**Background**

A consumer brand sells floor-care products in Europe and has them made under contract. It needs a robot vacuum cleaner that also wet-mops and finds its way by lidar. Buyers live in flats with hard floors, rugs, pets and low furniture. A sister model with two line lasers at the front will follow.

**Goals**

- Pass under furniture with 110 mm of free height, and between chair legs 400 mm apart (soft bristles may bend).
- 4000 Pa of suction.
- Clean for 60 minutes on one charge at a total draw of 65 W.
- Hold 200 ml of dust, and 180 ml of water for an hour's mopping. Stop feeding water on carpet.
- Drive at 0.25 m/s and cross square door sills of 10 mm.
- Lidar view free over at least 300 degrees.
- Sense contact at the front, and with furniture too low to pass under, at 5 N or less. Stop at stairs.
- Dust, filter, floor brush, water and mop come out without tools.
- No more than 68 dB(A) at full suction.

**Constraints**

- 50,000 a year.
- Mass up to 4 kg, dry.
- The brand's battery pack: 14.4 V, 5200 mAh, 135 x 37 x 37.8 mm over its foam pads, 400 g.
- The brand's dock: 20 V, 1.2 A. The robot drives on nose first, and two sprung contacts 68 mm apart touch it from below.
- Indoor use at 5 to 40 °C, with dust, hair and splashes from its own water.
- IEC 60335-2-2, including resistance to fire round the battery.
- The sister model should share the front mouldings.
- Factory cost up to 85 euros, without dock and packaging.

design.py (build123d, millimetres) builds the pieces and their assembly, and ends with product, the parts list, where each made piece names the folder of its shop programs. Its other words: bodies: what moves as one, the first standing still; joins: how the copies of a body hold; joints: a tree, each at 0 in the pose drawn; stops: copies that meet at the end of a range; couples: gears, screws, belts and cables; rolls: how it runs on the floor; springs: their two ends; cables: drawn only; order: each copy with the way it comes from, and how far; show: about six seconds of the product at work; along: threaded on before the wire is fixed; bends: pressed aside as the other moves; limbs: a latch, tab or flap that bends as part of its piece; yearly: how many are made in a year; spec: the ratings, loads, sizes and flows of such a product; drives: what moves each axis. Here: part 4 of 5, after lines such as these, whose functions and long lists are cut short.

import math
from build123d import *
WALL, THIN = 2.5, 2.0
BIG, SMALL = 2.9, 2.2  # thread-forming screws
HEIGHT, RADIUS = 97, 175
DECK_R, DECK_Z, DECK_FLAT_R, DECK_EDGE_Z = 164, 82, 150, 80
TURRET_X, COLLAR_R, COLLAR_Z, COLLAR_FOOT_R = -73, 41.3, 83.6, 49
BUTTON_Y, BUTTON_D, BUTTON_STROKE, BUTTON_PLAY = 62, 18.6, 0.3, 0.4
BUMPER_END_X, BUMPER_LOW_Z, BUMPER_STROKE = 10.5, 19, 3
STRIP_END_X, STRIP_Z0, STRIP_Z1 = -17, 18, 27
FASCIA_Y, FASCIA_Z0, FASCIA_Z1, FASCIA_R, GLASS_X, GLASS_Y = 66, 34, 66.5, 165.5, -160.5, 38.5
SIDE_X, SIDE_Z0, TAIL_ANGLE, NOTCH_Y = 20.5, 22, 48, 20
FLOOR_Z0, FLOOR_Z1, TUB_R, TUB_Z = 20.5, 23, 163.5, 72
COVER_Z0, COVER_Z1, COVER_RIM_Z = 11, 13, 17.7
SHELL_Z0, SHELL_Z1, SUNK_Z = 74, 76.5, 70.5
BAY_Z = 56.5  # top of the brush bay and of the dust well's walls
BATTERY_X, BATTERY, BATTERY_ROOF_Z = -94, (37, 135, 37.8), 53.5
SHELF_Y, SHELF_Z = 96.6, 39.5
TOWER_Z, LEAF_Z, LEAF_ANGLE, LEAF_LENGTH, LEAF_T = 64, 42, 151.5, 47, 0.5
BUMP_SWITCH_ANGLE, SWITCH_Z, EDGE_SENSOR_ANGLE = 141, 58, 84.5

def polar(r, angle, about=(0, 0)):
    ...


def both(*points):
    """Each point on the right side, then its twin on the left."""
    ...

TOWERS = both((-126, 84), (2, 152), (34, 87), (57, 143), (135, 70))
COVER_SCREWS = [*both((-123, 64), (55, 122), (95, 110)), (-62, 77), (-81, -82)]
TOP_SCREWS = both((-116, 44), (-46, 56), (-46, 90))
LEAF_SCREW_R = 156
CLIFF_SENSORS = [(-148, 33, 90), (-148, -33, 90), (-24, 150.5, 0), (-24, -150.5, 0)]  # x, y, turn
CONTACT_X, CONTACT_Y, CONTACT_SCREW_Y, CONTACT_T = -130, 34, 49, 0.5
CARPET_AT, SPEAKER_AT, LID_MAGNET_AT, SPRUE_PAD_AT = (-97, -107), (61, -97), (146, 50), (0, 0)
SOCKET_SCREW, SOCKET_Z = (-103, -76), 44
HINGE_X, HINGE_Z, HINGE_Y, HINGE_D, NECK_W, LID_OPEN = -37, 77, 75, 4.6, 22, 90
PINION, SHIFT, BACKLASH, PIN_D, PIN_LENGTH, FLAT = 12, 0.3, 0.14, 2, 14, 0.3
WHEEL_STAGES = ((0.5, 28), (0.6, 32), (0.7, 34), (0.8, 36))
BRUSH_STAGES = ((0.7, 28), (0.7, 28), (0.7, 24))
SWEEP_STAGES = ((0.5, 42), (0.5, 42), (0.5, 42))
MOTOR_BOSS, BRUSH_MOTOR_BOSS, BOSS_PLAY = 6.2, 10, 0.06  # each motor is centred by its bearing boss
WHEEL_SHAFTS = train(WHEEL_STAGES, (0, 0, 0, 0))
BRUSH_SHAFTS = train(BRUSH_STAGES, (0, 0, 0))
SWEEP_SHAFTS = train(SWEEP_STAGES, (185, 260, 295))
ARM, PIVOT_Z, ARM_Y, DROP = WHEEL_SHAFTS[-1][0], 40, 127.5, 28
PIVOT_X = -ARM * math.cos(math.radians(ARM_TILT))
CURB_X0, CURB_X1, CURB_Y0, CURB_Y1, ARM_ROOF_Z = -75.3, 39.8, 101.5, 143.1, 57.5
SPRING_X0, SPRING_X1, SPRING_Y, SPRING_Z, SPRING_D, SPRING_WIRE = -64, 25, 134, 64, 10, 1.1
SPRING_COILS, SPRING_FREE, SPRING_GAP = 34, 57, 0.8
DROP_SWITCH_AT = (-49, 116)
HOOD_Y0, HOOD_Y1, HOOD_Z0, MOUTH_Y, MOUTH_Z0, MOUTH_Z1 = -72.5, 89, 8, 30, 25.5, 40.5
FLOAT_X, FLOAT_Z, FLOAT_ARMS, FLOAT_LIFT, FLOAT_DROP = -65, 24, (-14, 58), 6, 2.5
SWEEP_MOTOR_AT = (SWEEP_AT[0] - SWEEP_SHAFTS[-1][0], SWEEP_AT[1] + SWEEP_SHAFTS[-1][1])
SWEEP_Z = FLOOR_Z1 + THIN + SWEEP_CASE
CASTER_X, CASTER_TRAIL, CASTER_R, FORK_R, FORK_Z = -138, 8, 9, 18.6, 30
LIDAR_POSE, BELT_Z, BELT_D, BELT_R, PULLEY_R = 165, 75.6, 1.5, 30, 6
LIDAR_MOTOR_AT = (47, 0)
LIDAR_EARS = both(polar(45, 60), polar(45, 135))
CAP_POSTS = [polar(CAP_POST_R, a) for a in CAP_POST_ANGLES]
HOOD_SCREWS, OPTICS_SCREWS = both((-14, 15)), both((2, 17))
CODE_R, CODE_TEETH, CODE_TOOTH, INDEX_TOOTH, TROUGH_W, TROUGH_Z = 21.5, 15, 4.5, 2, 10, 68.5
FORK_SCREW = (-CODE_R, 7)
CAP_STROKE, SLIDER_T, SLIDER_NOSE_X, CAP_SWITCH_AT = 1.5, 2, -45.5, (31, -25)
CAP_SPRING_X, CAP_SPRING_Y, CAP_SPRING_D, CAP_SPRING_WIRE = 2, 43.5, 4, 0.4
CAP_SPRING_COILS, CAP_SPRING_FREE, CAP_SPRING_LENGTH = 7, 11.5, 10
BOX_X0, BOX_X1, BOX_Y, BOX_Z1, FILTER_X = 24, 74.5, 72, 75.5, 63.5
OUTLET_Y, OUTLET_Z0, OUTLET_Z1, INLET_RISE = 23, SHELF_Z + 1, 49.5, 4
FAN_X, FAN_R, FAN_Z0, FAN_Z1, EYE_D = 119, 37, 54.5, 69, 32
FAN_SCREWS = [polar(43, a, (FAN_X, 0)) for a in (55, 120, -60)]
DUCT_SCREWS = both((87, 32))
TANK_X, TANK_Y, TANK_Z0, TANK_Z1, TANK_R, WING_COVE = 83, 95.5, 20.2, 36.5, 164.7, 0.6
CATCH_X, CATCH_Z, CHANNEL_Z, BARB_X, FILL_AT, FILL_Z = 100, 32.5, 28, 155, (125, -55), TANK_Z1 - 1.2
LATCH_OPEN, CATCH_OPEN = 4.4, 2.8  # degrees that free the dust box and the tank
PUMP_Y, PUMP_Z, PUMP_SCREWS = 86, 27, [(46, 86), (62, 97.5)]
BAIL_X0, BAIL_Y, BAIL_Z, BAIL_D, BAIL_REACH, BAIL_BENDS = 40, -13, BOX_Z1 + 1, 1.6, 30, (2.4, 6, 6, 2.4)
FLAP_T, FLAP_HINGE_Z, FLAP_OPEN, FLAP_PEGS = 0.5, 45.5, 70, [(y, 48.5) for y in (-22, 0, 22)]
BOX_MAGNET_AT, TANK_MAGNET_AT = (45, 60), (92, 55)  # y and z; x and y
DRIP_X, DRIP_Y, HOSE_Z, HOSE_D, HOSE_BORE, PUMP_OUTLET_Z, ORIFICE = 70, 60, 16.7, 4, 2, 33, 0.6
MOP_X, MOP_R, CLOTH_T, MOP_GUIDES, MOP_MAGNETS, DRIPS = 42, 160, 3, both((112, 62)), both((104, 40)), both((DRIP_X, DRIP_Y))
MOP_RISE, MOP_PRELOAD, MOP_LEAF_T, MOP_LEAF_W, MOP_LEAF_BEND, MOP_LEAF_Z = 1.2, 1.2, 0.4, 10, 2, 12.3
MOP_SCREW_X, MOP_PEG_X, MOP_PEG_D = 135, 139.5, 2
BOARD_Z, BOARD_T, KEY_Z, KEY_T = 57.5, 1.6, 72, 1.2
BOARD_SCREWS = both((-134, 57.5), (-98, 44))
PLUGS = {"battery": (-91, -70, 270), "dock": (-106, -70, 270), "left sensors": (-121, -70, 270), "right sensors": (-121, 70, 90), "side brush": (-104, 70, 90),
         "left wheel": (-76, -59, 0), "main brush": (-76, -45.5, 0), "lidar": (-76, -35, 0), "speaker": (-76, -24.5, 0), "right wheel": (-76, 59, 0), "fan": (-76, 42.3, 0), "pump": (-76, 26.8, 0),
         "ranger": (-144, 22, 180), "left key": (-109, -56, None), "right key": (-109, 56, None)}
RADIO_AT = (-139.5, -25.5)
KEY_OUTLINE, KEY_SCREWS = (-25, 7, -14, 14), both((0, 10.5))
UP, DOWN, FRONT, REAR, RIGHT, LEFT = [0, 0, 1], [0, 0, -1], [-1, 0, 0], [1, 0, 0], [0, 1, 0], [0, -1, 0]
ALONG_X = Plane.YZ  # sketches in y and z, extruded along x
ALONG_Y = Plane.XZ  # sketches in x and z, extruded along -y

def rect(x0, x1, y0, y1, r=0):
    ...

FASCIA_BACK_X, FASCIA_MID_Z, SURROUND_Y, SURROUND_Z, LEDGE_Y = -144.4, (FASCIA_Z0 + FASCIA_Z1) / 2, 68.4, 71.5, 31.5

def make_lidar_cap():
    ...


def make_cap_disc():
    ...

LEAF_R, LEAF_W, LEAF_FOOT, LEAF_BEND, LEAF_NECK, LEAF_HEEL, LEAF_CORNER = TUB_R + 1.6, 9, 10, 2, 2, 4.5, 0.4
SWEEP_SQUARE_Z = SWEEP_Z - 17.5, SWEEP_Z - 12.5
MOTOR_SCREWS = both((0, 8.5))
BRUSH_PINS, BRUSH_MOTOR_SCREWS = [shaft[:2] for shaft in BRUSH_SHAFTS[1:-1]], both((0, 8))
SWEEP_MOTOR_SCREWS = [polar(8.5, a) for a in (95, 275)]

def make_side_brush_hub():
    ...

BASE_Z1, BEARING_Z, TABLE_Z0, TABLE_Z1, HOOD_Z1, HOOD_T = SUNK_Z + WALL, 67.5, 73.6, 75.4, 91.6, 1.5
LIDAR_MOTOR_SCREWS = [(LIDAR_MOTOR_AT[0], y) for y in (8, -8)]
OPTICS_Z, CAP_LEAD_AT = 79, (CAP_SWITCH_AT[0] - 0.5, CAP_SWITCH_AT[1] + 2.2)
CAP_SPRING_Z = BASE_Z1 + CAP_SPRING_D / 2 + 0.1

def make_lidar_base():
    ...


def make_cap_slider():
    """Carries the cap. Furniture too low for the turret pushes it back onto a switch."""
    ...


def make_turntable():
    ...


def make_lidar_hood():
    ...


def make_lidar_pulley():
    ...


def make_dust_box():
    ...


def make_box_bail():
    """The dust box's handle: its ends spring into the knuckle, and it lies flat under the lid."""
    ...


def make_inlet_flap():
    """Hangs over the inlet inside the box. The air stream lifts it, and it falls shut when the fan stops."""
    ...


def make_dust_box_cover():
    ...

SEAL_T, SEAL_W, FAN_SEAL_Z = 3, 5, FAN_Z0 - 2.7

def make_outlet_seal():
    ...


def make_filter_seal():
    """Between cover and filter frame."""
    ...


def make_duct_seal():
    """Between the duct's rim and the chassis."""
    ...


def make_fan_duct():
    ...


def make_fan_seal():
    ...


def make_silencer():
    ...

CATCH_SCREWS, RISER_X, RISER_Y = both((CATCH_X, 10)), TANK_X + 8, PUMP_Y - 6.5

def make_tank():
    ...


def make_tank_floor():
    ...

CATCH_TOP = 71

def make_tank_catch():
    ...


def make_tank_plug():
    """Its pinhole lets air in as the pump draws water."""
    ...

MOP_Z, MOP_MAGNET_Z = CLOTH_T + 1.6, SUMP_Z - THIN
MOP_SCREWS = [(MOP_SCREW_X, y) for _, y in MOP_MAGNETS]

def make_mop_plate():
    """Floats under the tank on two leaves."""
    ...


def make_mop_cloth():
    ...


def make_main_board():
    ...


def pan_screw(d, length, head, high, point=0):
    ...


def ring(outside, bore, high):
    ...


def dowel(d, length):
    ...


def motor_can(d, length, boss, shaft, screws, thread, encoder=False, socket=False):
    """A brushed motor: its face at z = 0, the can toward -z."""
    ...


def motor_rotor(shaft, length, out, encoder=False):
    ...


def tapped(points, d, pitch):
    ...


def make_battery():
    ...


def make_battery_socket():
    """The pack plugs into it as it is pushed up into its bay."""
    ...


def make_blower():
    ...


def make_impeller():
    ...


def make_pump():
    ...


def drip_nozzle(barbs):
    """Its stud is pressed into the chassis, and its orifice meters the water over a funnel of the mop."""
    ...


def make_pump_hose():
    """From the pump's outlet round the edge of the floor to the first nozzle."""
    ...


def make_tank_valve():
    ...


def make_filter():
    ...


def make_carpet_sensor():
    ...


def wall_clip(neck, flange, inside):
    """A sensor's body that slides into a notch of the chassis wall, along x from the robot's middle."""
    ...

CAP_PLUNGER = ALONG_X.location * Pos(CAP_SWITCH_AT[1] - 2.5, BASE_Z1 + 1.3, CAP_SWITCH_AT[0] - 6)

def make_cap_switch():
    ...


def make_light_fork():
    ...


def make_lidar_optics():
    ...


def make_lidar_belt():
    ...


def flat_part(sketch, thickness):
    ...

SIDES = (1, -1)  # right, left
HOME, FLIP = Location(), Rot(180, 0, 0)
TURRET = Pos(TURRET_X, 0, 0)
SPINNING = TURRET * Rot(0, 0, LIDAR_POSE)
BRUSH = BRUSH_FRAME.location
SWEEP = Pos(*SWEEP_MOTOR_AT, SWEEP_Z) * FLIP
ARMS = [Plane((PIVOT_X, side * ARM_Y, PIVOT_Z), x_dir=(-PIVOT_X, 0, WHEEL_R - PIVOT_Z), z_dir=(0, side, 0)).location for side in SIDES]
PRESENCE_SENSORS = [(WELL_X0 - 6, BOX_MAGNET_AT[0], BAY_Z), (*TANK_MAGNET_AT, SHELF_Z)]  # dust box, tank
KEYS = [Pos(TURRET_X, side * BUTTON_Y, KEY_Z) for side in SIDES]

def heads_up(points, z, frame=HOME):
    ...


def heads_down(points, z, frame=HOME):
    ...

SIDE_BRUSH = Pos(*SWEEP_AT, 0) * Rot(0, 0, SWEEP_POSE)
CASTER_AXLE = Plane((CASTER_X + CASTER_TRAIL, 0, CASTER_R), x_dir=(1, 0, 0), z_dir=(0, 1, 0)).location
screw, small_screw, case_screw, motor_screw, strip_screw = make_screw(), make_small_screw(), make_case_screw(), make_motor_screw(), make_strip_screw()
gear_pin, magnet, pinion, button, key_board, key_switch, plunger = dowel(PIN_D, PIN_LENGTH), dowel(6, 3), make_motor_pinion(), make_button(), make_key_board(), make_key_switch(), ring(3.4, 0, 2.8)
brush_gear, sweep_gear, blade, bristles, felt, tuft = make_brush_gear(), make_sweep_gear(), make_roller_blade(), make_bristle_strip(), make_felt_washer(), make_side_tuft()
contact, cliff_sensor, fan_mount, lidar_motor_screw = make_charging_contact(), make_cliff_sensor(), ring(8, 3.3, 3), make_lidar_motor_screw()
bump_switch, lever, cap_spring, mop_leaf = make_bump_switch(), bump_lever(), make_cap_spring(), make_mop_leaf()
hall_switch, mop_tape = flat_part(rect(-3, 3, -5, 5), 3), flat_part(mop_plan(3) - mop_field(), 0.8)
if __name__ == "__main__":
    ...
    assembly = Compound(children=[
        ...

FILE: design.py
        SIDE_BRUSH * make_side_brush_hub(),  # Side brush hub-1
        *[SIDE_BRUSH * Rot(0, 0, a) * tuft for a in (0, 120, 240)],  # Side tuft
        SIDE_BRUSH * Pos(0, 0, SWEEP_Z - SWEEP_SQUARE_Z[1] - THIN) * FLIP * case_screw,  # Side brush screw-1
        # Lidar
        TURRET * make_lidar_base(),  # Lidar base-1

        TURRET * Pos(0, 0, BEARING_Z) * ring(19.9, 17, 5),  # Lidar bearing inner-1
        TURRET * Pos(0, 0, BEARING_Z) * ring(26, 20, 5),  # Lidar bearing outer-1
        TURRET * Pos(0, 0, BEARING_Z - 2.7) * ring(22, 3, 2.2),  # Fixed coil-1
        TURRET * Pos(0, 0, BEARING_Z) * ring(13.1, 3, 5),  # Turning coil-1
        SPINNING * make_turntable(),  # Turntable-1
        SPINNING * make_lidar_optics(),  # Lidar optics-1
        *[place * small_screw for place in heads_up(OPTICS_SCREWS, OPTICS_Z + 3, SPINNING)],  # Optics screw
        SPINNING * make_light_fork(),  # Light fork-1
        SPINNING * Pos(*FORK_SCREW, OPTICS_Z + 3) * small_screw,  # Fork screw-1
        SPINNING * make_lidar_hood(),  # Lidar hood-1
        *[place * small_screw for place in heads_up(HOOD_SCREWS, HOOD_Z1 - 4.5, SPINNING)],  # Hood screw
        TURRET * Pos(*LIDAR_MOTOR_AT, SUNK_Z) * motor_can(24.4, 12.3, MOTOR_BOSS, 2, both((0, 8)), 2),  # Lidar motor-1
        TURRET * Pos(*LIDAR_MOTOR_AT, SUNK_Z) * motor_rotor(2, 12.3, 7.2),  # Lidar rotor-1
        *[place * lidar_motor_screw for place in heads_up(LIDAR_MOTOR_SCREWS, BASE_Z1 - 1.2, TURRET)],  # Lidar motor screw
        TURRET * Pos(*LIDAR_MOTOR_AT, BELT_Z) * make_lidar_pulley(),  # Lidar pulley-1
        TURRET * Pos(0, 0, BELT_Z) * make_lidar_belt(),  # Lidar belt-1
        TURRET * make_lidar_cap(),  # Lidar cap-1
        TURRET * make_cap_disc(),  # Cap disc-1
        TURRET * make_cap_slider(),  # Cap slider-1
        *[place * case_screw for place in heads_down(CAP_POSTS, BASE_Z1, TURRET)],  # Cap screw
        *[TURRET * Pos(CAP_SPRING_X, side * CAP_SPRING_Y, CAP_SPRING_Z) * Rot(0, 90, 0) * cap_spring for side in SIDES],  # Cap spring
        TURRET * make_cap_switch(),  # Cap switch-1
        TURRET * CAP_PLUNGER * dowel(1.6, 5.5),  # Cap plunger-1
        *[place * small_screw for place in heads_up(LIDAR_EARS, SUNK_Z + THIN, TURRET)],  # Lidar screw
        # Dust box and fan
        HOME * make_dust_box(),  # Dust box-1
        HOME * make_inlet_flap(),  # Inlet flap-1
        HOME * make_box_bail(),  # Box bail-1
        ALONG_X.location * Pos(*BOX_MAGNET_AT, BOX_X0) * magnet,  # Box magnet-1
        HOME * make_filter(),  # Filter-1
        ALONG_X.location * Pos(0, 0, BOX_X1 - SEAL_T) * make_filter_seal(),  # Filter seal-1
        HOME * make_dust_box_cover(),  # Dust box cover-1
        ALONG_X.location * Pos(0, 0, BOX_X1 + THIN) * make_outlet_seal(),  # Outlet seal-1
        HOME * make_fan_duct(),  # Fan duct-1
        Pos(0, 0, SHELF_Z) * make_duct_seal(),  # Duct seal-1
        *[place * small_screw for place in heads_up(DUCT_SCREWS, OUTLET_Z1 + THIN)],  # Duct screw
        Pos(FAN_X, 0, FAN_SEAL_Z) * make_fan_seal(),  # Fan seal-1
        *[place * fan_mount for place in heads_up(FAN_SCREWS, FAN_Z0 - 3)],  # Fan mount
        Pos(FAN_X, 0, 0) * make_blower(),  # Blower-1
        Pos(FAN_X, 0, 0) * make_impeller(),  # Impeller-1
        *[place * fan_screw for fan_screw in [pan_screw(BIG, 13, 5.5, 2.4, 2.3)] for place in heads_up(FAN_SCREWS, FAN_Z0 + THIN)],  # Fan screw
        Pos(0, 0, SHELF_Z) * make_silencer(),  # Silencer-1
        # Water
        HOME * make_tank(),  # Tank-1
        HOME * make_tank_floor(),  # Tank floor-1
        HOME * make_tank_catch(),  # Tank catch-1
        *[place * case_screw for place in heads_up(CATCH_SCREWS, CATCH_Z + 2)],  # Catch screw
        Pos(*FILL_AT, FILL_Z) * make_tank_plug(),  # Tank plug-1
        ALONG_X.location * Pos(PUMP_Y, PUMP_Z, TANK_X + 0.1) * make_tank_valve(),  # Tank valve-1
        HOME * make_pump(),  # Pump-1
        *[place * small_screw for place in heads_up(PUMP_SCREWS, PUMP_Z + 4.5)],  # Pump screw
        HOME * make_pump_hose(),  # Pump hose-1
        Pos(*DRIPS[0], 0) * drip_nozzle((1, -1)),  # Drip tee-1
        ALONG_Y.location * Pos(DRIP_X, HOSE_Z, 3.3 - DRIP_Y) * ring(HOSE_D, HOSE_BORE, 2 * DRIP_Y - 6.6),  # Cross hose-1
        Pos(*DRIPS[1], 0) * drip_nozzle((1,)),  # Drip elbow-1
        Pos(*TANK_MAGNET_AT, TANK_Z1 - 3) * magnet,  # Tank magnet-1
        *[place * magnet for place in heads_up(MOP_MAGNETS, MOP_MAGNET_Z)],  # Mop magnet
        HOME * make_mop_plate(),  # Mop plate-1
        *[Pos(0, y, 0) * mop_leaf for _, y in MOP_MAGNETS],  # Mop leaf
        *[place * small_screw for place in heads_up(MOP_SCREWS, MOP_LEAF_Z + MOP_LEAF_T)],  # Mop screw
        Pos(0, 0, CLOTH_T + 0.8) * mop_tape,  # Hook tape-1
        Pos(0, 0, CLOTH_T) * mop_tape,  # Loop tape-1
        HOME * make_mop_cloth(),  # Mop cloth-1
        # Supply, boards and sensors
        Pos(BATTERY_X, 0, COVER_Z1) * make_battery(),  # Battery-1
        HOME * make_battery_socket(),  # Battery socket-1
        Pos(*SOCKET_SCREW, SOCKET_Z + THIN) * small_screw,  # Socket screw-1
        *[Pos(CONTACT_X, 0, 0) * Rot(0, 0, a) * contact for a in (0, 180)],  # Charging contact
        *[place * small_screw for place in heads_down(both((CONTACT_X, CONTACT_SCREW_Y)), FLOOR_Z0 - CONTACT_T)],  # Contact screw
        Pos(0, 0, BOARD_Z) * make_main_board(),  # Main board-1
        *[place * small_screw for place in heads_up(BOARD_SCREWS, BOARD_Z + BOARD_T)],  # Board screw
        *[key * key_board for key in KEYS],  # Key board
        *[place * small_screw for key in KEYS for place in heads_up(KEY_SCREWS, KEY_T, key)],  # Key screw
        *[key * Pos(0, 0, KEY_T) * key_switch for key in KEYS],  # Key switch
        *[key * Pos(0, 0, KEY_T + 1.5) * plunger for key in KEYS],  # Key plunger
        *[Pos(TURRET_X, side * BUTTON_Y, 0) * button for side in SIDES],  # Button
        *[Pos(x, y, 0) * Rot(0, 0, a) * cliff_sensor for x, y, a in CLIFF_SENSORS],  # Cliff sensor
        Rot(0, 0, EDGE_SENSOR_ANGLE) * wall_clip(7.8, 9.8, TUB_R - 14),  # Edge sensor-1
        Pos(*CARPET_AT, 0) * make_carpet_sensor(),  # Carpet sensor-1
        *[Pos(*at) * hall_switch for at in PRESENCE_SENSORS],  # Presence sensor
        Pos(*SPEAKER_AT, FLOOR_Z1) * ring(24, 0, 5),  # Speaker-1
        Pos(0, 0, SHELL_Z0 - 0.4) * flat_part(rect(-142, -132, -18, 18, 1), 0.4),  # Antenna-1
    ])


# ================================================================ Product
GREY, DARK, BLACK, WHITE = "#4b4d4b plastic", "#414240 plastic", "#1c1d1d plastic", "#e8e6de plastic"


def made(name, material, finish, **more):
    return {name: {"folder": name.lower().replace(" ", "_"), "material": material, "finish": finish, **more}}


def bought(what, *names, **more):
    return {name: {"bought": what, **more} for name in names}


def motor(what, name, rotor, grams, threads):
    return {**bought(what, name, finish="zinc steel", grams=grams - 1, threads=threads), **bought(what, rotor, finish="steel", grams=0.6)}


def copies(name, count, first=1):
    return [f"{name}-{k}" for k in range(first, first + count)]


def put(names, way=None, travel=40, **more):
    return {"put": names if isinstance(names, list) else [names], **({"from": way, "travel": travel} if way else {}), **more}


def group(name, *steps):
    return {"group": name, "steps": list(steps)}


def point(frame, x=0, y=0, z=0):
    return [round(v, 3) for v in (frame * Pos(x, y, z)).position]


def hinge(name, on, at, axis, **more):
    return {"name": name, "type": "hinge", "on": on, "moves": name, "at": list(at), "axis": axis, **more}


def slide(name, at, axis, travel, start=0, **more):
    return {"name": name, "type": "slide", "on": "frame", "moves": name, "at": list(at), "axis": axis, "range": [start, travel], **more}


def gearing(joints, gears, stages):
    """From the motor to the output: each shaft follows the next."""
    return [{"follows": joints[k], "drive": joints[k + 1], "ratio": -teeth / PINION, "between": gears[k:k + 2]} for k, (_, teeth) in enumerate(stages)]


def cable(d, colour, plug, points, end, moving=None):
    """From a plug of the main board through the points; the last one may ride on a moving body."""
    start = []
    if plug:
        x, y, facing = PLUGS[plug]
        start = [["frame", [x, y, BOARD_Z + BOARD_T + 2.5], UP if facing is None else [round(v, 3) for v in (*polar(1, facing), 0)]]]
    spots = [s[1] for s in start] + [list(p) for p in points]
    ways = [[b - a for a, b in zip(spots[max(k - 1, 0)], spots[k + 1])] for k in range(len(start), len(spots) - 1)] + [end]
    through = start + [["frame", list(p), [round(v / math.hypot(*way), 3) for v in way]] for p, way in zip(points, ways)]
    through[-1][0] = moving or "frame"
    return {"d": d, "finish": colour + " rubber", "through": through}


def two_cores(d, plug, points, end, moving=None):
    """A red and a black core side by side."""
    return [cable(d, colour, plug, [(x + way * d * 0.4, y, z + way * d * 0.4 * (k < len(points) - 1)) for k, (x, y, z) in enumerate(points)], end, moving) for colour, way in (("red", 1), ("black", -1))]


def mirrored(points, side):
    return [(x, side * y, z) for x, y, z in points]


WHEEL_MODULES = [(1, "right", "Right", 1), (2, "left", "Left", -1)]  # number of its copies, names, side


def wheel_shafts(hand):
    return [f"{hand} {name}" for name in ("rotor", "gear 1", "gear 2", "gear 3", "wheel")]


def wheel_gears(k):
    return [f"{name}-{k}" for name in ("Motor pinion", "First wheel gear", "Second wheel gear", "Third wheel gear", "Axle gear")]


def wheel_steps(k, hand, title, side):
    out, inward = [0, side, 0], [0, -side, 0]
    pinion, first, second, third, last = wheel_gears(k)
    return [
        group(f"{hand} tray", put(f"{title} gear tray-1"), put(f"Outer bush-{k}", out, 10)),
        group(f"{hand} tyre", put(f"Wheel hub-{k}"), put(f"Tyre-{k}", out, 25)),  # moulded on in place
        group(f"{hand} arm", put(f"Motor plate-{k}"), put(f"Inner bush-{k}", inward, 15), put([f"Wheel motor-{k}", f"Wheel rotor-{k}"], inward), put(copies("Wheel motor screw", 2, 2 * k - 1), out, 15), put(pinion, out, 10),
              put(copies("Wheel gear pin", 3, 3 * k - 2), out, 20), put(f"Wheel axle-{k}", out), put([first, third], out, 15), put(second, out, 15), put(last, out, 15),
              put(f"@{hand} tray", out, 30), put(copies("Arm screw", 3, 3 * k - 2), inward), put(f"@{hand} tyre", inward, 45)),
        put(f"@{hand} arm", UP, 90), put(f"{title} wheel housing-1", UP, 50),
        put([f"{title} drop switch-1", f"{title} drop lever-1"], UP, 25), put(f"Switch screw-{k}", UP, 25), put(f"Wheel spring-{k}", UP, 20)]


LIDAR_LOOP = [(-67, -31, 61.5), (-57, -20, 58), (-52, 5, 56), (-51, 28, 55), (-58, 36, 55), (-65, 28, 55), (-64, 10, 56)]
SIDE_SHAFTS, BRUSH_JOINTS = ["side rotor", "side gear 1", "side gear 2", "side brush"], ["brush rotor", "brush gear 1", "brush gear 2", "main brush"]
ROLLER_PIECES = ["Roller core-1", *copies("Roller blade", 2), *copies("Bristle strip", 2), "Drive cap-1", "Idle cap-1", *copies("Felt washer", 2), "Roller pin-1", "Roller bearing inner-1"]

product = {
    "name": "Robot vacuum cleaner and mop with lidar",
    "yearly": 50000,
    "pieces": {
        **made("Chassis", "PC-ABS V0", BLACK), **made("Bottom cover", "PC-ABS V0", BLACK), **made("Upper shell", "ABS", DARK),
        **made("Top cover", "PC-ABS", "#4b4d4b paint"), **made("Lid", "PC-ABS", "#4b4d4b paint"), **made("Lid pad", "foam", "black foam"), **made("Button", "PC", GREY),
        **made("Bumper", "ABS", GREY), **made("Bumper strip", "ABS", DARK), **made("Fascia", "ABS", BLACK), **made("Window", "PC", "#070808 plastic"),
        **made("Right bumper leaf", "stainless spring steel 301", "stainless steel", flexible=True), **made("Left bumper leaf", "stainless spring steel 301", "stainless steel", flexible=True),
        **made("Motor plate", "PA6-GF30", DARK), **made("Right gear tray", "PA6-GF30", DARK), **made("Left gear tray", "PA6-GF30", DARK),
        **made("Right wheel housing", "ABS", BLACK), **made("Left wheel housing", "ABS", BLACK),
        **made("Motor pinion", "acetal (POM)", WHITE), **made("First wheel gear", "PA6", WHITE), **made("Second wheel gear", "acetal (POM)", WHITE),
        **made("Third wheel gear", "PA6", WHITE), **made("Axle gear", "acetal (POM)", WHITE), **made("Wheel axle", "cold-heading steel C10C", "zinc steel"),
        **made("Wheel hub", "PA6", BLACK), **made("Tyre", "TPE", "black rubber"), **made("Wheel spring", "spring steel", "steel"),
        **made("Caster fork", "acetal (POM)", BLACK), **made("Caster roller", "PA6", BLACK), **made("Caster stem", "cold-heading steel C10C", "zinc steel"),
        **made("Brush housing", "PA6-GF30", DARK), **made("Brush gear tray", "acetal (POM)", DARK), **made("Brush pinion", "PA6", WHITE), **made("Brush gear", "acetal (POM)", WHITE),
        **made("Brush drive gear", "PA6", WHITE), **made("Bellows", "silicone", "black rubber"), **made("Roller core", "ABS", DARK), **made("Roller blade", "TPE", "#c8401e rubber", flexible=True),
        **made("Drive cap", "ABS", GREY), **made("Idle cap", "ABS", GREY), **made("Felt washer", "felt", "grey felt"), **made("Bearing block", "acetal (POM)", GREY),
        **made("Brush guard", "ABS", GREY), **made("Guard lip", "TPE", "black rubber"),
        **made("Side gear tray", "PA6", DARK), **made("Side motor plate", "PA6", DARK), **made("Side gear", "PA6", WHITE), **made("Side brush shaft", "acetal (POM)", WHITE),
        **made("Side brush hub", "TPU", BLACK),
        **made("Lidar base", "PC-ABS", BLACK), **made("Turntable", "PC", BLACK), **made("Lidar hood", "PC", "#1560c8 plastic"), **made("Lidar pulley", "acetal (POM)", BLACK),
        **made("Lidar cap", "PC-ABS", DARK), **made("Cap disc", "ABS", "#4b4d4b paint"), **made("Cap slider", "acetal (POM)", BLACK), **made("Cap spring", "stainless steel 304", "stainless steel"),
        **made("Dust box", "PC", "clear"), **made("Dust box cover", "PC", GREY), **made("Filter seal", "foam", "black foam"), **made("Outlet seal", "foam", "black foam"),
        **made("Inlet flap", "rubber EPDM", "black rubber"), **made("Box bail", "stainless steel 304", "stainless steel"),
        **made("Fan duct", "ABS", BLACK), **made("Duct seal", "foam", "black foam"), **made("Fan seal", "foam", "black foam"), **made("Silencer", "foam", "grey foam"),
        **made("Tank", "ABS", "#3a3b3c plastic"), **made("Tank floor", "ABS", "#3a3b3c plastic"), **made("Tank catch", "ABS", DARK), **made("Tank plug", "silicone", "grey rubber"),
        **made("Mop plate", "ABS", DARK), **made("Mop leaf", "spring steel", "nickel", flexible=True), **made("Mop cloth", "fabric", "grey fabric"),
        **made("Charging contact", "brass C260", "nickel"), **made("Main board", "FR4", "green"), **made("Key board", "FR4", "green"),
        **bought("TAPPING 2.9x9.5", "Shell screw", "Cover screw", "Top screw", "Fascia screw", "Housing screw", "Side drive screw"), **bought("TAPPING 2.9x13", "Fan screw"),
        **bought("TAPPING 2.2x6.5", "Leaf screw", "Sensor screw", "Switch screw", "Optics screw", "Hood screw", "Lidar screw", "Duct screw", "Pump screw", "Contact screw", "Board screw", "Key screw", "Socket screw",
                 "Fork screw", "Mop screw"),
        **bought("TAPPING 2.2x9.5", "Arm screw", "Brush case screw", "Side case screw", "Side brush screw", "Cap screw", "Catch screw"), **bought("TAPPING 2.2x16", "Strip screw"),
        **bought("ISO7045 M2.5x5", "Wheel motor screw", "Brush motor screw", "Side motor screw"), **bought("ISO7045 M2x4", "Lidar motor screw"),  # all with thread lock
        **bought("ISO2338 2x14", "Wheel gear pin", "Brush gear pin", "Side gear pin"), **bought("ISO2338 3x16", "Roller pin"),
        **bought("grooved pin ISO 8745 2.5x24", "Caster pin", finish="steel", material="steel", grams=0.9),
        **bought("round wire snap ring 6 x 0.6", "Stem clip", finish="steel", material="spring steel", grams=0.03, flexible=True),
        **bought("MAGNET 6x3", "Lid magnet", "Mop magnet", "Box magnet", "Tank magnet"),
        **bought("BEARING 683", "Roller bearing inner", "Roller bearing outer"), **bought("BEARING 6803", "Lidar bearing inner", "Lidar bearing outer"),
        **bought("sintered bronze bush 6x8x8", "Inner bush", finish="bronze", material="sintered bronze", grams=1.2),
        **bought("sintered bronze bush 4x6x2.5", "Outer bush", finish="bronze", material="sintered bronze", grams=0.3),
        **bought("sintered bronze bush 10x12x2.5", "Drive bush", finish="bronze", material="sintered bronze", grams=0.6),
        **motor("DC motor 370 with Hall encoder, 14.4 V 5 W", "Wheel motor", "Wheel rotor", 58, tapped(MOTOR_SCREWS, 2.5, 0.45)),
        **motor("DC motor 385 with two-way socket, 14.4 V 18 W", "Brush motor", "Brush rotor", 82, tapped(BRUSH_MOTOR_SCREWS, 2.5, 0.45)),
        **motor("DC motor 320, 14.4 V 2 W", "Side motor", "Side rotor", 32, tapped(SWEEP_MOTOR_SCREWS, 2.5, 0.45)),
        **motor("DC motor 300, 5 V 0.5 W", "Lidar motor", "Lidar rotor", 22, tapped(both((0, 8)), 2, 0.4)),
        **bought("brushless blower motor with driver, 14.4 V 45 W 26000 rpm 4000 Pa", "Blower", finish=WHITE, grams=135),
        **bought("brushless blower motor with driver, 14.4 V 45 W 26000 rpm 4000 Pa", "Impeller", finish=WHITE, grams=30),
        **bought("rubber mount 3.3x8x3", "Fan mount", finish="black rubber", material="rubber", grams=0.2),
        **bought("diaphragm pump 5 V 1 W", "Pump", finish=WHITE, grams=18), **bought("silicone slit valve 7 x 4", "Tank valve", finish="grey rubber", material="silicone", grams=0.2),
        **bought("silicone tube 2 x 4, 65 long", "Pump hose", finish="white rubber", material="silicone", grams=0.8, tube=HOSE_D),
        **bought("silicone tube 2 x 4, 113 long", "Cross hose", finish="white rubber", material="silicone", grams=1.2, tube=HOSE_D),
        **bought("barbed drip tee for 2 mm tube, orifice 0.6", "Drip tee", finish=WHITE, material="PP", grams=0.3),
        **bought("barbed drip elbow for 2 mm tube, orifice 0.6", "Drip elbow", finish=WHITE, material="PP", grams=0.3),
        **bought("pleated HEPA filter 140 x 49 x 9 with mesh pre-filter", "Filter", finish="white", material="card", grams=16),
        **bought("nylon strip brush 146 x 14", "Bristle strip", finish=BLACK, material="PA6", grams=4, flexible=True),
        **bought("nylon bristle tuft 37 long", "Side tuft", finish=BLACK, material="PA6", grams=0.3, flexible=True),
        **bought("round rubber belt 62 x 1.5", "Lidar belt", finish="black rubber", material="rubber", grams=0.5),  # 200 round, stretched to 220
        **bought("triangulation laser ranging head 5 V 1 W, 8 m", "Lidar optics", finish="#0b0b0c plastic", grams=14),
        **bought("slotted optical sensor 5 V, 2.6 gap, with screw ear", "Light fork", finish=BLACK, grams=0.6),
        **bought("power coil on its driver board, 5 V 2 W, with optical receiver, 22 x 2.2", "Fixed coil", finish="copper", grams=2),
        **bought("power coil with rectifier, 5 V 1 W, and optical sender 13 x 5", "Turning coil", finish="copper", grams=3),
        **bought("hook-and-loop tape", "Hook tape", "Loop tape", finish="grey fabric", material="fabric", grams=3),
        **bought("lithium-ion pack 4S2P 18650, 14.4 V 5200 mAh, with protection board, fuse and thermistor", "Battery", finish="#1f7fd0 plastic", grams=400),
        **bought("battery connector, four-way socket 10 A with screw ear", "Battery socket", finish=WHITE, grams=2),
        **bought("time-of-flight sensor with dock receivers 3.3 V", "Front sensor", finish=BLACK, grams=9),
        **bought("infrared cliff sensor 3.3 V", "Cliff sensor", finish=BLACK, material="PC", grams=2.5), **bought("infrared edge sensor 3.3 V", "Edge sensor", finish=BLACK, grams=3),
        **bought("ultrasonic carpet sensor 3.3 V in rubber sleeve", "Carpet sensor", finish=BLACK, grams=6),
        **bought("micro switch 30 V 0.1 A in wall clip", "Bumper switch", finish=BLACK, grams=2),
        **bought("micro switch 30 V 0.1 A in wall clip", "Bumper switch lever", finish="stainless steel", material="stainless spring steel 301", grams=0.1, flexible=True),
        **bought("micro switch 30 V 0.1 A on carrier", "Right drop switch", "Left drop switch", finish=BLACK, grams=1.5),
        **bought("micro switch 30 V 0.1 A on carrier", "Right drop lever", "Left drop lever", finish="stainless steel", material="stainless spring steel 301", grams=0.07, flexible=True),
        **bought("detector switch 5 V 10 mA, trips at 0.6 of 2 travel", "Cap switch", finish=BLACK, grams=0.25),
        **bought("detector switch 5 V 10 mA, trips at 0.6 of 2 travel", "Cap plunger", finish=BLACK, grams=0.015),
        **bought("Hall sensor 3.3 V on adhesive carrier", "Presence sensor", finish=BLACK, grams=0.5),
        **bought("tactile switch 6 x 6 x 4.3, 12 V 50 mA", "Key switch", "Key plunger", finish=BLACK, grams=0.15),
        **bought("speaker 24 mm, 8 ohm 1 W", "Speaker", finish=BLACK, grams=7), **bought("adhesive antenna 2.4 and 5 GHz", "Antenna", finish=BLACK, grams=0.5),
    },
    "bodies": {
        "frame": ["Chassis-1"],
        "bumper": ["Bumper-1", "Bumper strip-1", *copies("Strip screw", 4)],
        "lid": ["Lid-1", "Lid magnet-1"],
        "dock key": ["Button-1", "Key plunger-1"], "power key": ["Button-2", "Key plunger-2"],
        **{name: pieces for k, hand, title, _ in WHEEL_MODULES for name, pieces in {
            f"{hand} arm": [f"Motor plate-{k}", f"{title} gear tray-1", f"Wheel motor-{k}", *copies("Wheel motor screw", 2, 2 * k - 1), *copies("Wheel gear pin", 3, 3 * k - 2),
                            f"Inner bush-{k}", f"Outer bush-{k}", *copies("Arm screw", 3, 3 * k - 2)],
            f"{hand} rotor": [f"Wheel rotor-{k}", f"Motor pinion-{k}"],
            **{shaft: [gear] for shaft, gear in zip(wheel_shafts(hand)[1:4], wheel_gears(k)[1:4])},
            f"{hand} wheel": [f"Wheel axle-{k}", f"Axle gear-{k}", f"Wheel hub-{k}", f"Tyre-{k}"]}.items()},
        "caster": ["Caster fork-1", "Caster stem-1", "Stem clip-1", "Caster pin-1"], "caster roller": ["Caster roller-1"],
        "brush float": ["Brush housing-1", "Brush gear tray-1", "Brush motor-1", *copies("Brush motor screw", 2), *copies("Brush gear pin", 2), *copies("Brush case screw", 3),
                        "Drive bush-1", "Bearing block-1", "Roller bearing outer-1", "Brush guard-1", "Guard lip-1"],
        "brush rotor": ["Brush rotor-1", "Brush pinion-1"], "brush gear 1": ["Brush gear-1"], "brush gear 2": ["Brush gear-2"], "main brush": ["Brush drive gear-1", *ROLLER_PIECES],
        "side rotor": ["Side rotor-1", "Motor pinion-3"], "side gear 1": ["Side gear-1"], "side gear 2": ["Side gear-2"],
        "side brush": ["Side brush shaft-1", "Side brush hub-1", *copies("Side tuft", 3), "Side brush screw-1"],
        "lidar": ["Turntable-1", "Lidar bearing inner-1", "Turning coil-1", "Lidar optics-1", *copies("Optics screw", 2), "Light fork-1", "Fork screw-1", "Lidar hood-1", *copies("Hood screw", 2)],
        "cap": ["Cap slider-1", "Lidar cap-1", "Cap disc-1", *copies("Cap screw", 3), "Cap plunger-1"],
        "lidar rotor": ["Lidar rotor-1", "Lidar pulley-1"],
        "fan": ["Impeller-1"],
        "dust box": ["Dust box-1", "Inlet flap-1", "Box magnet-1", "Filter-1", "Filter seal-1", "Dust box cover-1", "Outlet seal-1"], "bail": ["Box bail-1"],
        "tank": ["Tank-1", "Tank floor-1", "Tank catch-1", *copies("Catch screw", 2), "Tank plug-1", "Tank valve-1", "Tank magnet-1", *copies("Mop magnet", 2)],
        "mop": ["Mop plate-1", *copies("Mop leaf", 2), *copies("Mop screw", 2), "Hook tape-1", "Loop tape-1", "Mop cloth-1"],
    },
    "joins": [
        ["Lid magnet-1", "Lid-1", "glue"], ["Lid magnet-2", "Upper shell-1", "glue"], ["Window-1", "Fascia-1", "glue"], ["Cap disc-1", "Lidar cap-1", "glue"], ["Antenna-1", "Upper shell-1", "glue"],
        *[[lid_pad, "Upper shell-1", "glue"] for lid_pad in copies("Lid pad", 2)],
        *[join for k, _, title, _ in WHEEL_MODULES for join in (
            [f"Motor pinion-{k}", f"Wheel rotor-{k}", "press"], [f"Inner bush-{k}", f"Motor plate-{k}", "press"], [f"Outer bush-{k}", f"{title} gear tray-1", "press"],
            [f"Axle gear-{k}", f"Wheel axle-{k}", "press"], [f"Wheel hub-{k}", f"Wheel axle-{k}", "press"], [f"Tyre-{k}", f"Wheel hub-{k}", "overmould"],
            [f"Key switch-{k}", f"Key board-{k}", "solder"], [f"Brush gear pin-{k}", "Brush gear tray-1", "press"], [f"Side gear pin-{k}", "Side gear tray-1", "press"],
            [f"Mop magnet-{k}", "Tank floor-1", "glue"], [f"Presence sensor-{k}", "Chassis-1", "glue"])],
        ["Caster stem-1", "Caster fork-1", "press"], ["Stem clip-1", "Caster stem-1", "snap"], ["Caster pin-1", "Caster fork-1", "press"],
        ["Brush pinion-1", "Brush rotor-1", "press"], ["Drive bush-1", "Brush housing-1", "press"], ["Brush guard-1", "Brush housing-1", "snap"], ["Guard lip-1", "Brush guard-1", "glue"],
        ["Bellows-1", "Chassis-1", "snap"],
        ["Drive cap-1", "Roller core-1", "glue"], ["Idle cap-1", "Roller core-1", "glue"], ["Roller pin-1", "Idle cap-1", "glue"], ["Felt washer-1", "Drive cap-1", "glue"], ["Felt washer-2", "Idle cap-1", "glue"],
        ["Roller bearing inner-1", "Roller pin-1", "press"], ["Roller bearing outer-1", "Bearing block-1", "press"],
        ["Motor pinion-3", "Side rotor-1", "press"], *[[tuft_, "Side brush hub-1", "overmould"] for tuft_ in copies("Side tuft", 3)],
        ["Lidar bearing outer-1", "Lidar base-1", "glue"], ["Lidar bearing inner-1", "Turntable-1", "glue"], ["Fixed coil-1", "Lidar base-1", "glue"], ["Turning coil-1", "Turntable-1", "glue"],
        ["Lidar pulley-1", "Lidar rotor-1", "press"], ["Cap switch-1", "Lidar base-1", "glue"],
        ["Inlet flap-1", "Dust box-1", "glue"], ["Box magnet-1", "Dust box-1", "glue"], ["Tank magnet-1", "Tank-1", "glue"],
        ["Pump hose-1", "Pump-1", "press"], ["Pump hose-1", "Drip tee-1", "press"],
        *[[nozzle, other, "press"] for nozzle in ("Drip tee-1", "Drip elbow-1") for other in ("Cross hose-1", "Chassis-1")],
        ["Dust box cover-1", "Dust box-1", "snap"], ["Filter seal-1", "Dust box cover-1", "glue"], ["Duct seal-1", "Chassis-1", "glue"],
        ["Outlet seal-1", "Dust box cover-1", "glue"], ["Fan seal-1", "Fan duct-1", "glue"], ["Silencer-1", "Chassis-1", "glue"],
        ["Tank floor-1", "Tank-1", "weld"], ["Tank plug-1", "Tank-1", "snap"], ["Tank valve-1", "Tank-1", "snap"], ["Hook tape-1", "Mop plate-1", "glue"], ["Loop tape-1", "Mop cloth-1", "sew"],
        *[[sensor, "Chassis-1", "snap"] for sensor in copies("Cliff sensor", 4)], ["Carpet sensor-1", "Chassis-1", "glue"], ["Speaker-1", "Chassis-1", "glue"],
    ],

    "joints": [
        *[joint for k, hand, _, side in WHEEL_MODULES for joint in (
            hinge(f"{hand} arm", "frame", point(ARMS[k - 1]), RIGHT, range=[0, DROP], lifted=True),
            *[hinge(name, f"{hand} arm", point(ARMS[k - 1], x), LEFT) for name, (x, _, _) in zip(wheel_shafts(hand), WHEEL_SHAFTS)])],
        hinge("caster", "frame", (CASTER_X, 0, FORK_Z + 5), UP), hinge("caster roller", "caster", point(CASTER_AXLE), LEFT),
        hinge("brush float", "frame", (FLOAT_X, 0, FLOAT_Z), LEFT, range=[-FLOAT_DROP, FLOAT_LIFT], holds_by="load", lifted=True),  # it rides the floor on its own weight
        *[hinge(name, "brush float", point(BRUSH, x), LEFT) for name, (x, _, _) in zip(BRUSH_JOINTS, BRUSH_SHAFTS)],
        *[hinge(name, "frame", point(SWEEP, x, y), UP) for name, (x, y, _) in zip(SIDE_SHAFTS, SWEEP_SHAFTS)],
        hinge("lidar", "frame", (TURRET_X, 0, BEARING_Z + 2.5), UP), hinge("lidar rotor", "frame", point(TURRET, *LIDAR_MOTOR_AT, SUNK_Z), UP),
        slide("cap", (TURRET_X, 0, BASE_Z1), REAR, CAP_STROKE),
        hinge("fan", "frame", (FAN_X, 0, FAN_Z1), UP),
        slide("bumper", (-RADIUS, 0, STRIP_Z0), REAR, BUMPER_STROKE),  # it also swings half a degree either way as it goes back: one slide
        hinge("lid", "frame", (HINGE_X, 0, HINGE_Z), LEFT, range=[0, LID_OPEN], holds_by="hand"),  # magnets keep it shut; open, it leans past centre and its pads brake it
        # Above 0 only the button lifts, by its play, and the plunger stays: one body
        slide("dock key", (TURRET_X, BUTTON_Y, DECK_Z), DOWN, BUTTON_STROKE, -BUTTON_PLAY, holds_by=["Key switch-1", "Key plunger-1"]),
        slide("power key", (TURRET_X, -BUTTON_Y, DECK_Z), DOWN, BUTTON_STROKE, -BUTTON_PLAY, holds_by=["Key switch-2", "Key plunger-2"]),
        slide("dust box", (BOX_X0, 0, BOX_Z1), UP, 60, comes_out=True, holds_by="hand", after={"lid": LID_OPEN, "box latch": LATCH_OPEN}),
        slide("tank", (RADIUS, 0, TANK_Z0), REAR, 100, comes_out=True, after={"tank catch": CATCH_OPEN}),
        hinge("bail", "dust box", ((BAIL_X0 + BOX_X1) / 2, BAIL_Y, BAIL_Z), FRONT, range=[0, 180], after={"lid": LID_OPEN}),
        # The mop rides the floor, pressed by its leaves; a pull takes it off the magnets
        slide("mop", (*MOP_GUIDES[0], MOP_MAGNET_Z), DOWN, 8, -MOP_RISE, on="tank", comes_out=True, lifted=True, holds_by=["Mop leaf-1", "Mop magnet-1"]),
    ],
    "limbs": [
        {"name": "box latch", "of": "Dust box-1", "box": [[BOX_X1 - 17, -BOX_Y - 8, 32], [BOX_X1 + 1, -BOX_Y - 1, BOX_Z1 + 4]], "at": [BOX_X1 - 8, -BOX_Y - 3.3, 32], "axis": FRONT, "range": [0, LATCH_OPEN]},
        {"name": "tank catch", "of": "Tank catch-1", "box": [[CATCH_X + 8, -NOTCH_Y, CATCH_Z - 2], [RADIUS + 1, NOTCH_Y, CATCH_TOP + 1]], "at": [CATCH_X + 8, 0, CATCH_Z], "axis": RIGHT, "range": [0, CATCH_OPEN]},
        {"name": "inlet flap", "of": "Inlet flap-1", "box": [[BOX_X0, -MOUTH_Y - 4, MOUTH_Z0], [BOX_X0 + 4, MOUTH_Y + 4, FLAP_HINGE_Z]], "at": [BOX_X0 + THIN + FLAP_T, 0, FLAP_HINGE_Z], "axis": LEFT, "range": [0, FLAP_OPEN]},
    ],
    "stops": [
        *[{"joint": f"{hand} arm", "at": at, "between": [f"{title} gear tray-1", f"{title} wheel housing-1"]} for _, hand, title, _ in WHEEL_MODULES for at in (0, DROP)],
        {"joint": "brush float", "at": -FLOAT_DROP, "between": ["Brush housing-1", "Bottom cover-1"]}, {"joint": "brush float", "at": FLOAT_LIFT, "between": ["Brush housing-1", "Chassis-1"]},
        *[{"joint": "bumper", "at": at, "between": ["Bumper strip-1", "Bottom cover-1"]} for at in (0, BUMPER_STROKE)],
        {"joint": "lid", "at": 0, "between": ["Lid-1", "Upper shell-1"]}, {"joint": "lid", "at": LID_OPEN, "between": ["Lid-1", "Top cover-1"]},
        *[stop for k, key in ((1, "dock key"), (2, "power key")) for stop in (
            {"joint": key, "at": -BUTTON_PLAY, "between": [f"Button-{k}", "Top cover-1"]}, {"joint": key, "at": BUTTON_STROKE, "between": [f"Key plunger-{k}", f"Key switch-{k}"]})],
        {"joint": "dust box", "at": 0, "between": ["Dust box-1", "Chassis-1"]},
        *[{"joint": "cap", "at": at, "between": ["Cap screw-2", "Lidar base-1"]} for at in (0, CAP_STROKE)],
        *[{"joint": "bail", "at": at, "between": ["Box bail-1", "Dust box-1"]} for at in (0, 180)],
        {"joint": "mop", "at": -MOP_RISE, "between": ["Mop plate-1", "Tank floor-1"]},
    ],
    "couples": [
        *[couple for k, hand, _, _ in WHEEL_MODULES for couple in gearing(wheel_shafts(hand), wheel_gears(k), WHEEL_STAGES)[::-1]],
        *gearing(BRUSH_JOINTS, ["Brush pinion-1", "Brush gear-1", "Brush gear-2", "Brush drive gear-1"], BRUSH_STAGES)[::-1],
        *gearing(SIDE_SHAFTS, ["Motor pinion-3", "Side gear-1", "Side gear-2", "Side brush shaft-1"], SWEEP_STAGES)[::-1],
        {"follows": "lidar rotor", "drive": "lidar", "between": ["Lidar pulley-1", "Turntable-1"], "belt": "Lidar belt-1"},
    ],
    "drives": [
        *[{"joint": f"{hand} wheel", "by": [f"Wheel motor-{k}", f"Wheel rotor-{k}"], "rated": 0.15, "peak": 0.6, "speed": 490} for k, hand, _, _ in WHEEL_MODULES],
        {"joint": "main brush", "by": ["Brush motor-1", "Brush rotor-1"], "rated": 0.07, "peak": 0.17, "speed": 7500},
        {"joint": "side brush", "by": ["Side motor-1", "Side rotor-1"], "rated": 0.03, "peak": 0.15, "speed": 900},
        {"joint": "lidar", "by": ["Lidar motor-1", "Lidar rotor-1"], "rated": 0.005, "peak": 0.02, "speed": 2160},
        {"joint": "fan", "by": ["Blower-1", "Impeller-1"], "rated": 0.011, "peak": 0.021, "speed": 156000},
    ],
    "rolls": {"along": FRONT, "wheels": [["right wheel", "Tyre-1"], ["left wheel", "Tyre-2"], ["caster roller", "Caster roller-1"]]},
    "springs": [
        *[{"copy": f"Wheel spring-{k}", "from": [f"{hand} arm", [SPRING_X0 + SPRING_GAP, side * SPRING_Y, SPRING_Z]], "to": ["frame", [SPRING_X1 - SPRING_GAP, side * SPRING_Y, SPRING_Z]]} for k, hand, _, side in WHEEL_MODULES],
        *[{"copy": f"Cap spring-{k}", "from": ["cap", point(TURRET, CAP_SPRING_X, side * CAP_SPRING_Y, CAP_SPRING_Z)],
           "to": ["frame", point(TURRET, CAP_SPRING_X + CAP_SPRING_LENGTH, side * CAP_SPRING_Y, CAP_SPRING_Z)]} for k, side in enumerate(SIDES, 1)],
        *[{"copy": f"Mop leaf-{k}", "from": ["mop", [MOP_SCREW_X, y, MOP_LEAF_Z]], "to": ["tank", [x, y, MOP_MAGNET_Z]]} for k, (x, y) in enumerate(MOP_MAGNETS, 1)],
        *[{"copy": f"{title} bumper leaf-1", "from": ["frame", point(Rot(0, 0, side * LEAF_ANGLE), LEAF_SCREW_R, 0, LEAF_Z)],
           "to": ["bumper", point(Rot(0, 0, side * LEAF_ANGLE), LEAF_R + LEAF_T, -side * LEAF_LENGTH, LEAF_Z + LEAF_BEND + LEAF_NECK + LEAF_W / 2)]} for _, _, title, side in WHEEL_MODULES],
    ],
    "bends": [
        *[pair for k, _, title, _ in WHEEL_MODULES for pair in ([f"Bumper switch lever-{k}", "Bumper-1"], [f"{title} drop lever-1", f"{title} gear tray-1"])],
        ["Side tuft-3", "Motor plate-1"], ["Side tuft-3", "Right gear tray-1"],
        # The bellows' cuff is snapped over the spout's ridge and floats with it, while its flange stays in the chassis: listed with the frame
        ["Bellows-1", "Brush housing-1"],
    ],
    # Rails: 14.4 V from the battery through an 8 A fuse, 6.5 A running on a low pack and 9 A for the instant before jams are cut off; 5 V, 1.5 A from the step-down converter; 3.3 V, 0.3 A from it.
    # Standby: 3.3 V from a micropower regulator, for the controller and the keys alone. The power key or the dock wakes the controller, which switches on the 5 V and 3.3 V rails and the blower's supply; off, the pack gives 0.1 mA.
    # Charger: a BQ24610 that runs from the dock's 20 V by itself, 1.2 A to 16.8 V, with precharge of a flat pack, the pack's thermistor and a timer.
    # Wheel motors: a DRV8870 each on 14.4 V, 1 A peak; their Hall encoders and drop switches go to the controller by the same plug.
    # Main brush (through a 5 V gate driver) and side brush: low-side switches on 14.4 V with shunts, cut off at 2 A and 0.35 A. Lidar motor and pump (0.2 A each): low-side switches on 5 V.
    # Blower: own driver on switched 14.4 V, 3.2 A and 6 A peak through doubled 3 A pins, with speed input and tacho. Speaker: a PAM8302 on 5 V.
    # Lidar head: switched 5 V to the fixed coil's driver, and 5 V from the turning coil's rectifier; it reads the light fork, and sends range, angle and speed by light. The cap's switch goes to the controller by the lidar's plug.
    # Cliff, edge and carpet sensors and bumper switches: 3.3 V, one plug a side. Hall sensors of dust box and tank: 3.3 V, by the pump's plug. Front sensor: 3.3 V, two-wire bus.
    # Keys: switch and lamp. No brakes and no stop button; the power key stops the drives.
    # The leads of keys, antenna, lidar and main brush lie in service loops, 130 long or more. The bundles to encoders, sensors, keys, lidar and blower are drawn as one cable each
    "cables": [
        *[cable(d, colour, "battery", [*[(x, *polar(6.3, a, (-77, 55.3))) for a in (100, 140, 180, 220, 260)], (x, -BATTERY[1] / 2 - 5.7, SOCKET_Z + 5)], RIGHT)
          for d, colour, x in ((2, "red", -89), (1.2, "white", -91), (2, "black", -93))],
        cable(1.6, "red", "dock", [(-110, -79, 58), (-118, -77, 49), (-122, -60, 44), (-127, -42, 36), (CONTACT_X, -CONTACT_Y - 4, 25), (CONTACT_X, -CONTACT_Y - 4, COVER_Z0 + CONTACT_T)], DOWN),
        cable(1.6, "black", "dock", [(-110, -79, 60), (-118, -78, 52), (-121, -58, 48), (-122, 0, 46), (-126, 30, 40), (CONTACT_X, CONTACT_Y + 4, 25), (CONTACT_X, CONTACT_Y + 4, COVER_Z0 + CONTACT_T)], DOWN),
        *[lead for _, hand, _, side in WHEEL_MODULES for lead in (
            *two_cores(1.2, f"{hand} wheel", mirrored([(-68, 65, 61), (-66, 78, 62), (-61, 89, 60), (PIVOT_X + 1, 94, PIVOT_Z + 11)], side), DOWN, f"{hand} arm"),
            cable(1.6, "orange", f"{hand} wheel", mirrored([(-70, 64, 59), (-68, 77, 59), (-63, 88, 57), (PIVOT_X + 1, 91, PIVOT_Z + 10)], side), DOWN, f"{hand} arm"),
            cable(1.2, "brown", f"{hand} wheel", mirrored([(-70, 66, 63), (-68, 82, 65), (-60, 100, 65), (-53.5, 111, 69.5), (*DROP_SWITCH_AT, ARM_ROOF_Z + 6.5)], side), DOWN),
            cable(1.2, "brown", f"{hand} sensors", mirrored([(-118, 78, 62), (-116, 88, 63), (*polar(TUB_R - 9, BUMP_SWITCH_ANGLE), 64)], side), [*polar(1, side * BUMP_SWITCH_ANGLE), 0]),
            cable(1.5, "blue", f"{hand} sensors", mirrored([(-121.5, 76.5, 59.5), (-123.5, 77, 53), (-126, 70, 48.5), (-127, 54, 45), (-134, 35, 36), (-144.5, 33, 28)], side), FRONT),
            cable(1.5, "blue", f"{hand} sensors", mirrored([(-115, 79, 62), (-107, 105, 62), (-90, 128, 61), (-70, 142, 61), (-50, 148, 58), (-30, 150.5, 44), (-24, 150.5, 30)], side), DOWN),
            cable(1.6, "white", f"{hand} key", mirrored([(-109, 52, 65.8), (-108, 36, 66), (-107, 15, 66), (-113, 8, 66), (-120, 14, 66), (-122, 34, 66), (-122, 52, 66), (-116, BUTTON_Y, 65.8),
                                                         (-108, BUTTON_Y, 68), (-104.5, BUTTON_Y, 73.6), (TURRET_X + KEY_OUTLINE[0], BUTTON_Y, KEY_Z + KEY_T + 1.5)], side), REAR))],
        cable(1.5, "yellow", "right sensors", [(-114, 79, 64), (-106, 105, 64.5), (-89, 128, 64), (-70, 142, 64), (-40, 145, 64), (-2, 141, 65), (10.5, 142, 65), (*polar(TUB_R - 14, EDGE_SENSOR_ANGLE), 65)], RIGHT),
        cable(1.5, "yellow", "left sensors", [(-115, -80, 60), (-105, -97, 50), (*CARPET_AT, 29)], DOWN),
        *two_cores(1.1, "side brush", [(-102, 79, 63), (-94, 84, 64.5), (SWEEP_MOTOR_AT[0] - 3, SWEEP_MOTOR_AT[1], SWEEP_Z + WALL + 19)], DOWN),
        *two_cores(1.4, "main brush", [(-68, -41, 62), (-65, -28, 54), (-63, -10, 42), (-61, 22, 38), (-53, 32, 39), (-46, 22, 44), (-44, -8, 49), point(BRUSH, 0, 8.2, -WALL - 43)], LEFT, "brush float"),
        *two_cores(1, "lidar", [*LIDAR_LOOP, (-55, 1, 61), (TURRET_X + LIDAR_MOTOR_AT[0] - 12.2, 0, 62)], REAR),
        cable(1.5, "white", "lidar", [*[(x, y, z - 1.8) for x, y, z in LIDAR_LOOP], (-70, 2, 56.5), (TURRET_X, 0, 61), (TURRET_X, 0, BEARING_Z - 2.7)], UP),
        cable(1, "brown", "lidar", [*[(x, y, z + 1.6) for x, y, z in LIDAR_LOOP], (-56, -10, 61), (-44, -21.5, 63), point(TURRET, *CAP_LEAD_AT, SUNK_Z - 3), point(TURRET, *CAP_LEAD_AT, BASE_Z1)], UP),
        *two_cores(1, "speaker", [(-62, -27, 63), (-42, -48, 61.5), (-15, -62, 60), (5, -84, 60), (24, -96.5, 59), (46, -97, 50), (*SPEAKER_AT, FLOOR_Z1 + 5)], DOWN),
        cable(3, "yellow", "fan", [(-62, 47, 61), (-42, 56, 61), (-16, 63, 60), (4, 83, 60), (24, 96.5, 60), (48, 97, 60), (85, 85, 63), (112, 52, 69), (FAN_X, 23, FAN_Z1 + 2.5)], LEFT),
        *two_cores(1, "pump", [(-60, 33, 61), (-35, 42, 60), (-5, 62, 59), (18, 78, 59), (40, 78.7, 57), (54, 83, 47), (57, PUMP_Y, FLOOR_Z1 + 13.8)], DOWN),
        cable(1.2, "green", "pump", [(-60, 28, 62), (-35, 35, 61), (0, BOX_MAGNET_AT[0], 59), (PRESENCE_SENSORS[0][0] - 3, BOX_MAGNET_AT[0], BAY_Z + 1.5)], REAR),
        cable(1.2, "green", "pump", [(-60, 31, 63), (-35, 42, 62), (-5, 62, 61), (18, 78, 61), (45, 78.7, 60), (76, 80, 56), (90, 71, 45), (TANK_MAGNET_AT[0], TANK_MAGNET_AT[1] + 5, SHELF_Z + 1.5)], LEFT),
        cable(0.8, "white", "ranger", [(-148, 21, 62), (GLASS_X + 9.8, 20, FASCIA_MID_Z + 9)], DOWN),
        cable(1.1, "black", None, [(*RADIO_AT, BOARD_Z + BOARD_T + 1.5), (-140, -31, 65.5), (-140, -48, 68), (-135, -54, 69), (-130, -48, 69), (-130, 20, 69), (-135, 27, 69), (-138, 19, 69.5), (-137, 12, SHELL_Z0 - 0.4)], UP),
        *[{"d": 0.8, "finish": colour + " rubber", "through": [["lidar", point(SPINNING, 3, y, BEARING_Z + 5), UP], ["lidar", point(SPINNING, 7.5, y, OPTICS_Z + 1.5), UP]]} for colour, y in (("red", 1), ("black", -1))],
        {"d": 1, "finish": "white rubber", "through": [["lidar", point(SPINNING, 3.9 - CODE_R, 0, OPTICS_Z), [*polar(1, LIDAR_POSE), 0]], ["lidar", point(SPINNING, 6, 0, OPTICS_Z + 5), [*polar(1, LIDAR_POSE), 0]]]},
    ],
    "order": [
        put("Chassis-1"),
        group("caster", put("Caster fork-1"), put("Caster stem-1", UP, 15), put("Stem clip-1", in_place="opened"), put("Caster roller-1", DOWN, 20), put("Caster pin-1", RIGHT, 35)),
        put("@caster", DOWN),
        put([*copies("Cliff sensor", 4), "Carpet sensor-1", "Speaker-1", *copies("Presence sensor", 2)], UP, 60), put("Edge sensor-1", UP, 20),
        *[put([f"Bumper switch-{k}", f"Bumper switch lever-{k}"], UP, 20) for k in (1, 2)],
        put(["Right bumper leaf-1", "Left bumper leaf-1"], UP), put(copies("Leaf screw", 2), UP),
        put(copies("Charging contact", 2), DOWN, 15), put(copies("Contact screw", 2), DOWN, 20),
        *[step for module in WHEEL_MODULES for step in wheel_steps(*module)], put(copies("Housing screw", 6), UP, 45),
        group("side plate", put("Side motor plate-1"), put(["Side motor-1", "Side rotor-1"], UP, 15), put(copies("Side motor screw", 2), DOWN, 15), put("Motor pinion-3", DOWN, 10)),
        group("side drive", put("Side gear tray-1"), put(copies("Side gear pin", 2), UP, 20), put("Side brush shaft-1", UP, 30), put("Side gear-2", UP, 20), put("Side gear-1", UP, 20),
              put("@side plate", UP, 15), put(copies("Side case screw", 2), UP, 30)),
        put("@side drive", UP, 60), put(copies("Side drive screw", 2), UP, 45),
        put("Battery socket-1", UP), put("Socket screw-1", UP),
        put("Duct seal-1", UP), put("Fan duct-1", UP), put(copies("Duct screw", 2), UP), put(["Fan seal-1", *copies("Fan mount", 3), "Silencer-1"], UP),
        put(["Blower-1", "Impeller-1"], UP, 25), put(copies("Fan screw", 3), UP), put("Pump-1", UP, 55), put(copies("Pump screw", 2), UP, 55),
        group("drips", put("Cross hose-1"), put("Drip tee-1", RIGHT, 10), put("Drip elbow-1", LEFT, 10)), put("@drips", DOWN, 15), put("Pump hose-1", in_place="threaded"),
        group("front sensor", put("Fascia-1"), put("Window-1", FRONT, 10), put("Front sensor-1", REAR, 25), put(copies("Sensor screw", 2), REAR, 25)),
        put("@front sensor", UP, 45), put(copies("Fascia screw", 2), UP, 45), put("Main board-1", UP, 20), put(copies("Board screw", 4), UP, 25),
        group("box cover", put("Dust box cover-1"), put("Filter seal-1", FRONT, 25), put("Outlet seal-1", REAR, 10)),
        group("dust box", put("Dust box-1"), put("Inlet flap-1", REAR, 55), put("Box magnet-1", FRONT, 10), put("Box bail-1", in_place="opened"), put("Filter-1", REAR, 15), put("@box cover", REAR, 25)), put("@dust box", UP, 60),
        group("lidar head", put("Turntable-1"), put("Turning coil-1", DOWN, 10), put(["Lidar optics-1", "Light fork-1"], UP, 15), put([*copies("Optics screw", 2), "Fork screw-1"], UP, 20)),
        group("cap", put("Lidar cap-1"), put("Cap slider-1", DOWN, 10), put(copies("Cap screw", 3), DOWN, 20), put("Cap disc-1", UP, 10)),
        group("lidar", put("Lidar base-1"), put("Fixed coil-1", UP, 15), put(["Lidar bearing inner-1", "Lidar bearing outer-1"], UP, 10),
              put(["Lidar motor-1", "Lidar rotor-1"], DOWN, 20), put(copies("Lidar motor screw", 2), UP, 15), put("Lidar pulley-1", UP, 10), put("@lidar head", UP, 15),
              put("Lidar belt-1", in_place="wound"),  # stretched over both pulleys
              put("Lidar hood-1", UP, 20), put(copies("Hood screw", 2), UP, 20), put(["Cap switch-1", "Cap plunger-1"], UP, 25), put("@cap", UP, 25), put(copies("Cap spring", 2), UP, 10)),
        *[group(f"key {k}", put(f"Key board-{k}"), put([f"Key switch-{k}", f"Key plunger-{k}"], UP, 10)) for k in (1, 2)],
        group("lid", put("Lid-1"), put("Lid magnet-1", DOWN, 10)),
        group("top", put("Upper shell-1"), put(["Lid magnet-2", *copies("Lid pad", 2)], UP, 10), put("Antenna-1", DOWN, 10), put("@lidar", UP), put(copies("Lidar screw", 4), UP),
              put("@key 1", UP, 15), put("@key 2", UP, 15), put(copies("Key screw", 4), UP, 20), put(copies("Button", 2), UP, 15), put("@lid", UP, 25), put("Top cover-1", UP, 35), put(copies("Top screw", len(TOP_SCREWS)), DOWN, 25)),
        put("@top", UP, 100), put(copies("Shell screw", len(TOWERS)), DOWN, 65),  # its four leads are plugged into the main board while it is held 100 above
        group("bumper", put("Bumper-1"), put("Bumper strip-1", DOWN, 15), put(copies("Strip screw", 4), DOWN, 20)), put("@bumper", FRONT, 200),
        group("brush", put("Brush housing-1"), put("Drive bush-1", LEFT, 10), put(["Brush motor-1", "Brush rotor-1"], RIGHT, 25), put(copies("Brush motor screw", 2), LEFT, 20), put("Brush pinion-1", LEFT, 20),
              put(["Brush drive gear-1", *copies("Brush gear pin", 2)], LEFT, 20),
              put("Brush gear-2", LEFT, 20), put("Brush gear-1", LEFT, 20), put("Brush gear tray-1", LEFT, 20), put(copies("Brush case screw", 3), RIGHT, 20), put("Bellows-1", REAR, 15)),
        put("@brush", DOWN, 65),  # its lead hangs out of the opening, and is plugged into the motor first
        put("Battery-1", DOWN, 55), put("Bottom cover-1", DOWN), put(copies("Cover screw", len(COVER_SCREWS)), DOWN, 30),
        group("idle end", put("Bearing block-1"), put(["Roller bearing inner-1", "Roller bearing outer-1"], RIGHT, 10)),
        group("roller", put("Roller core-1"), put([*copies("Roller blade", 2), *copies("Bristle strip", 2)], RIGHT, 150), put("Drive cap-1", LEFT, 15), put("Idle cap-1", RIGHT, 15),
              put("Felt washer-1", LEFT, 10), put("Felt washer-2", RIGHT, 10), put("Roller pin-1", RIGHT, 15), put("@idle end", RIGHT, 15)),
        put("@roller", path=[[0, 4.2, 0], [0, 0, -45]]),
        group("guard", put("Brush guard-1"), put("Guard lip-1", DOWN, 10)), put("@guard", DOWN, 25),
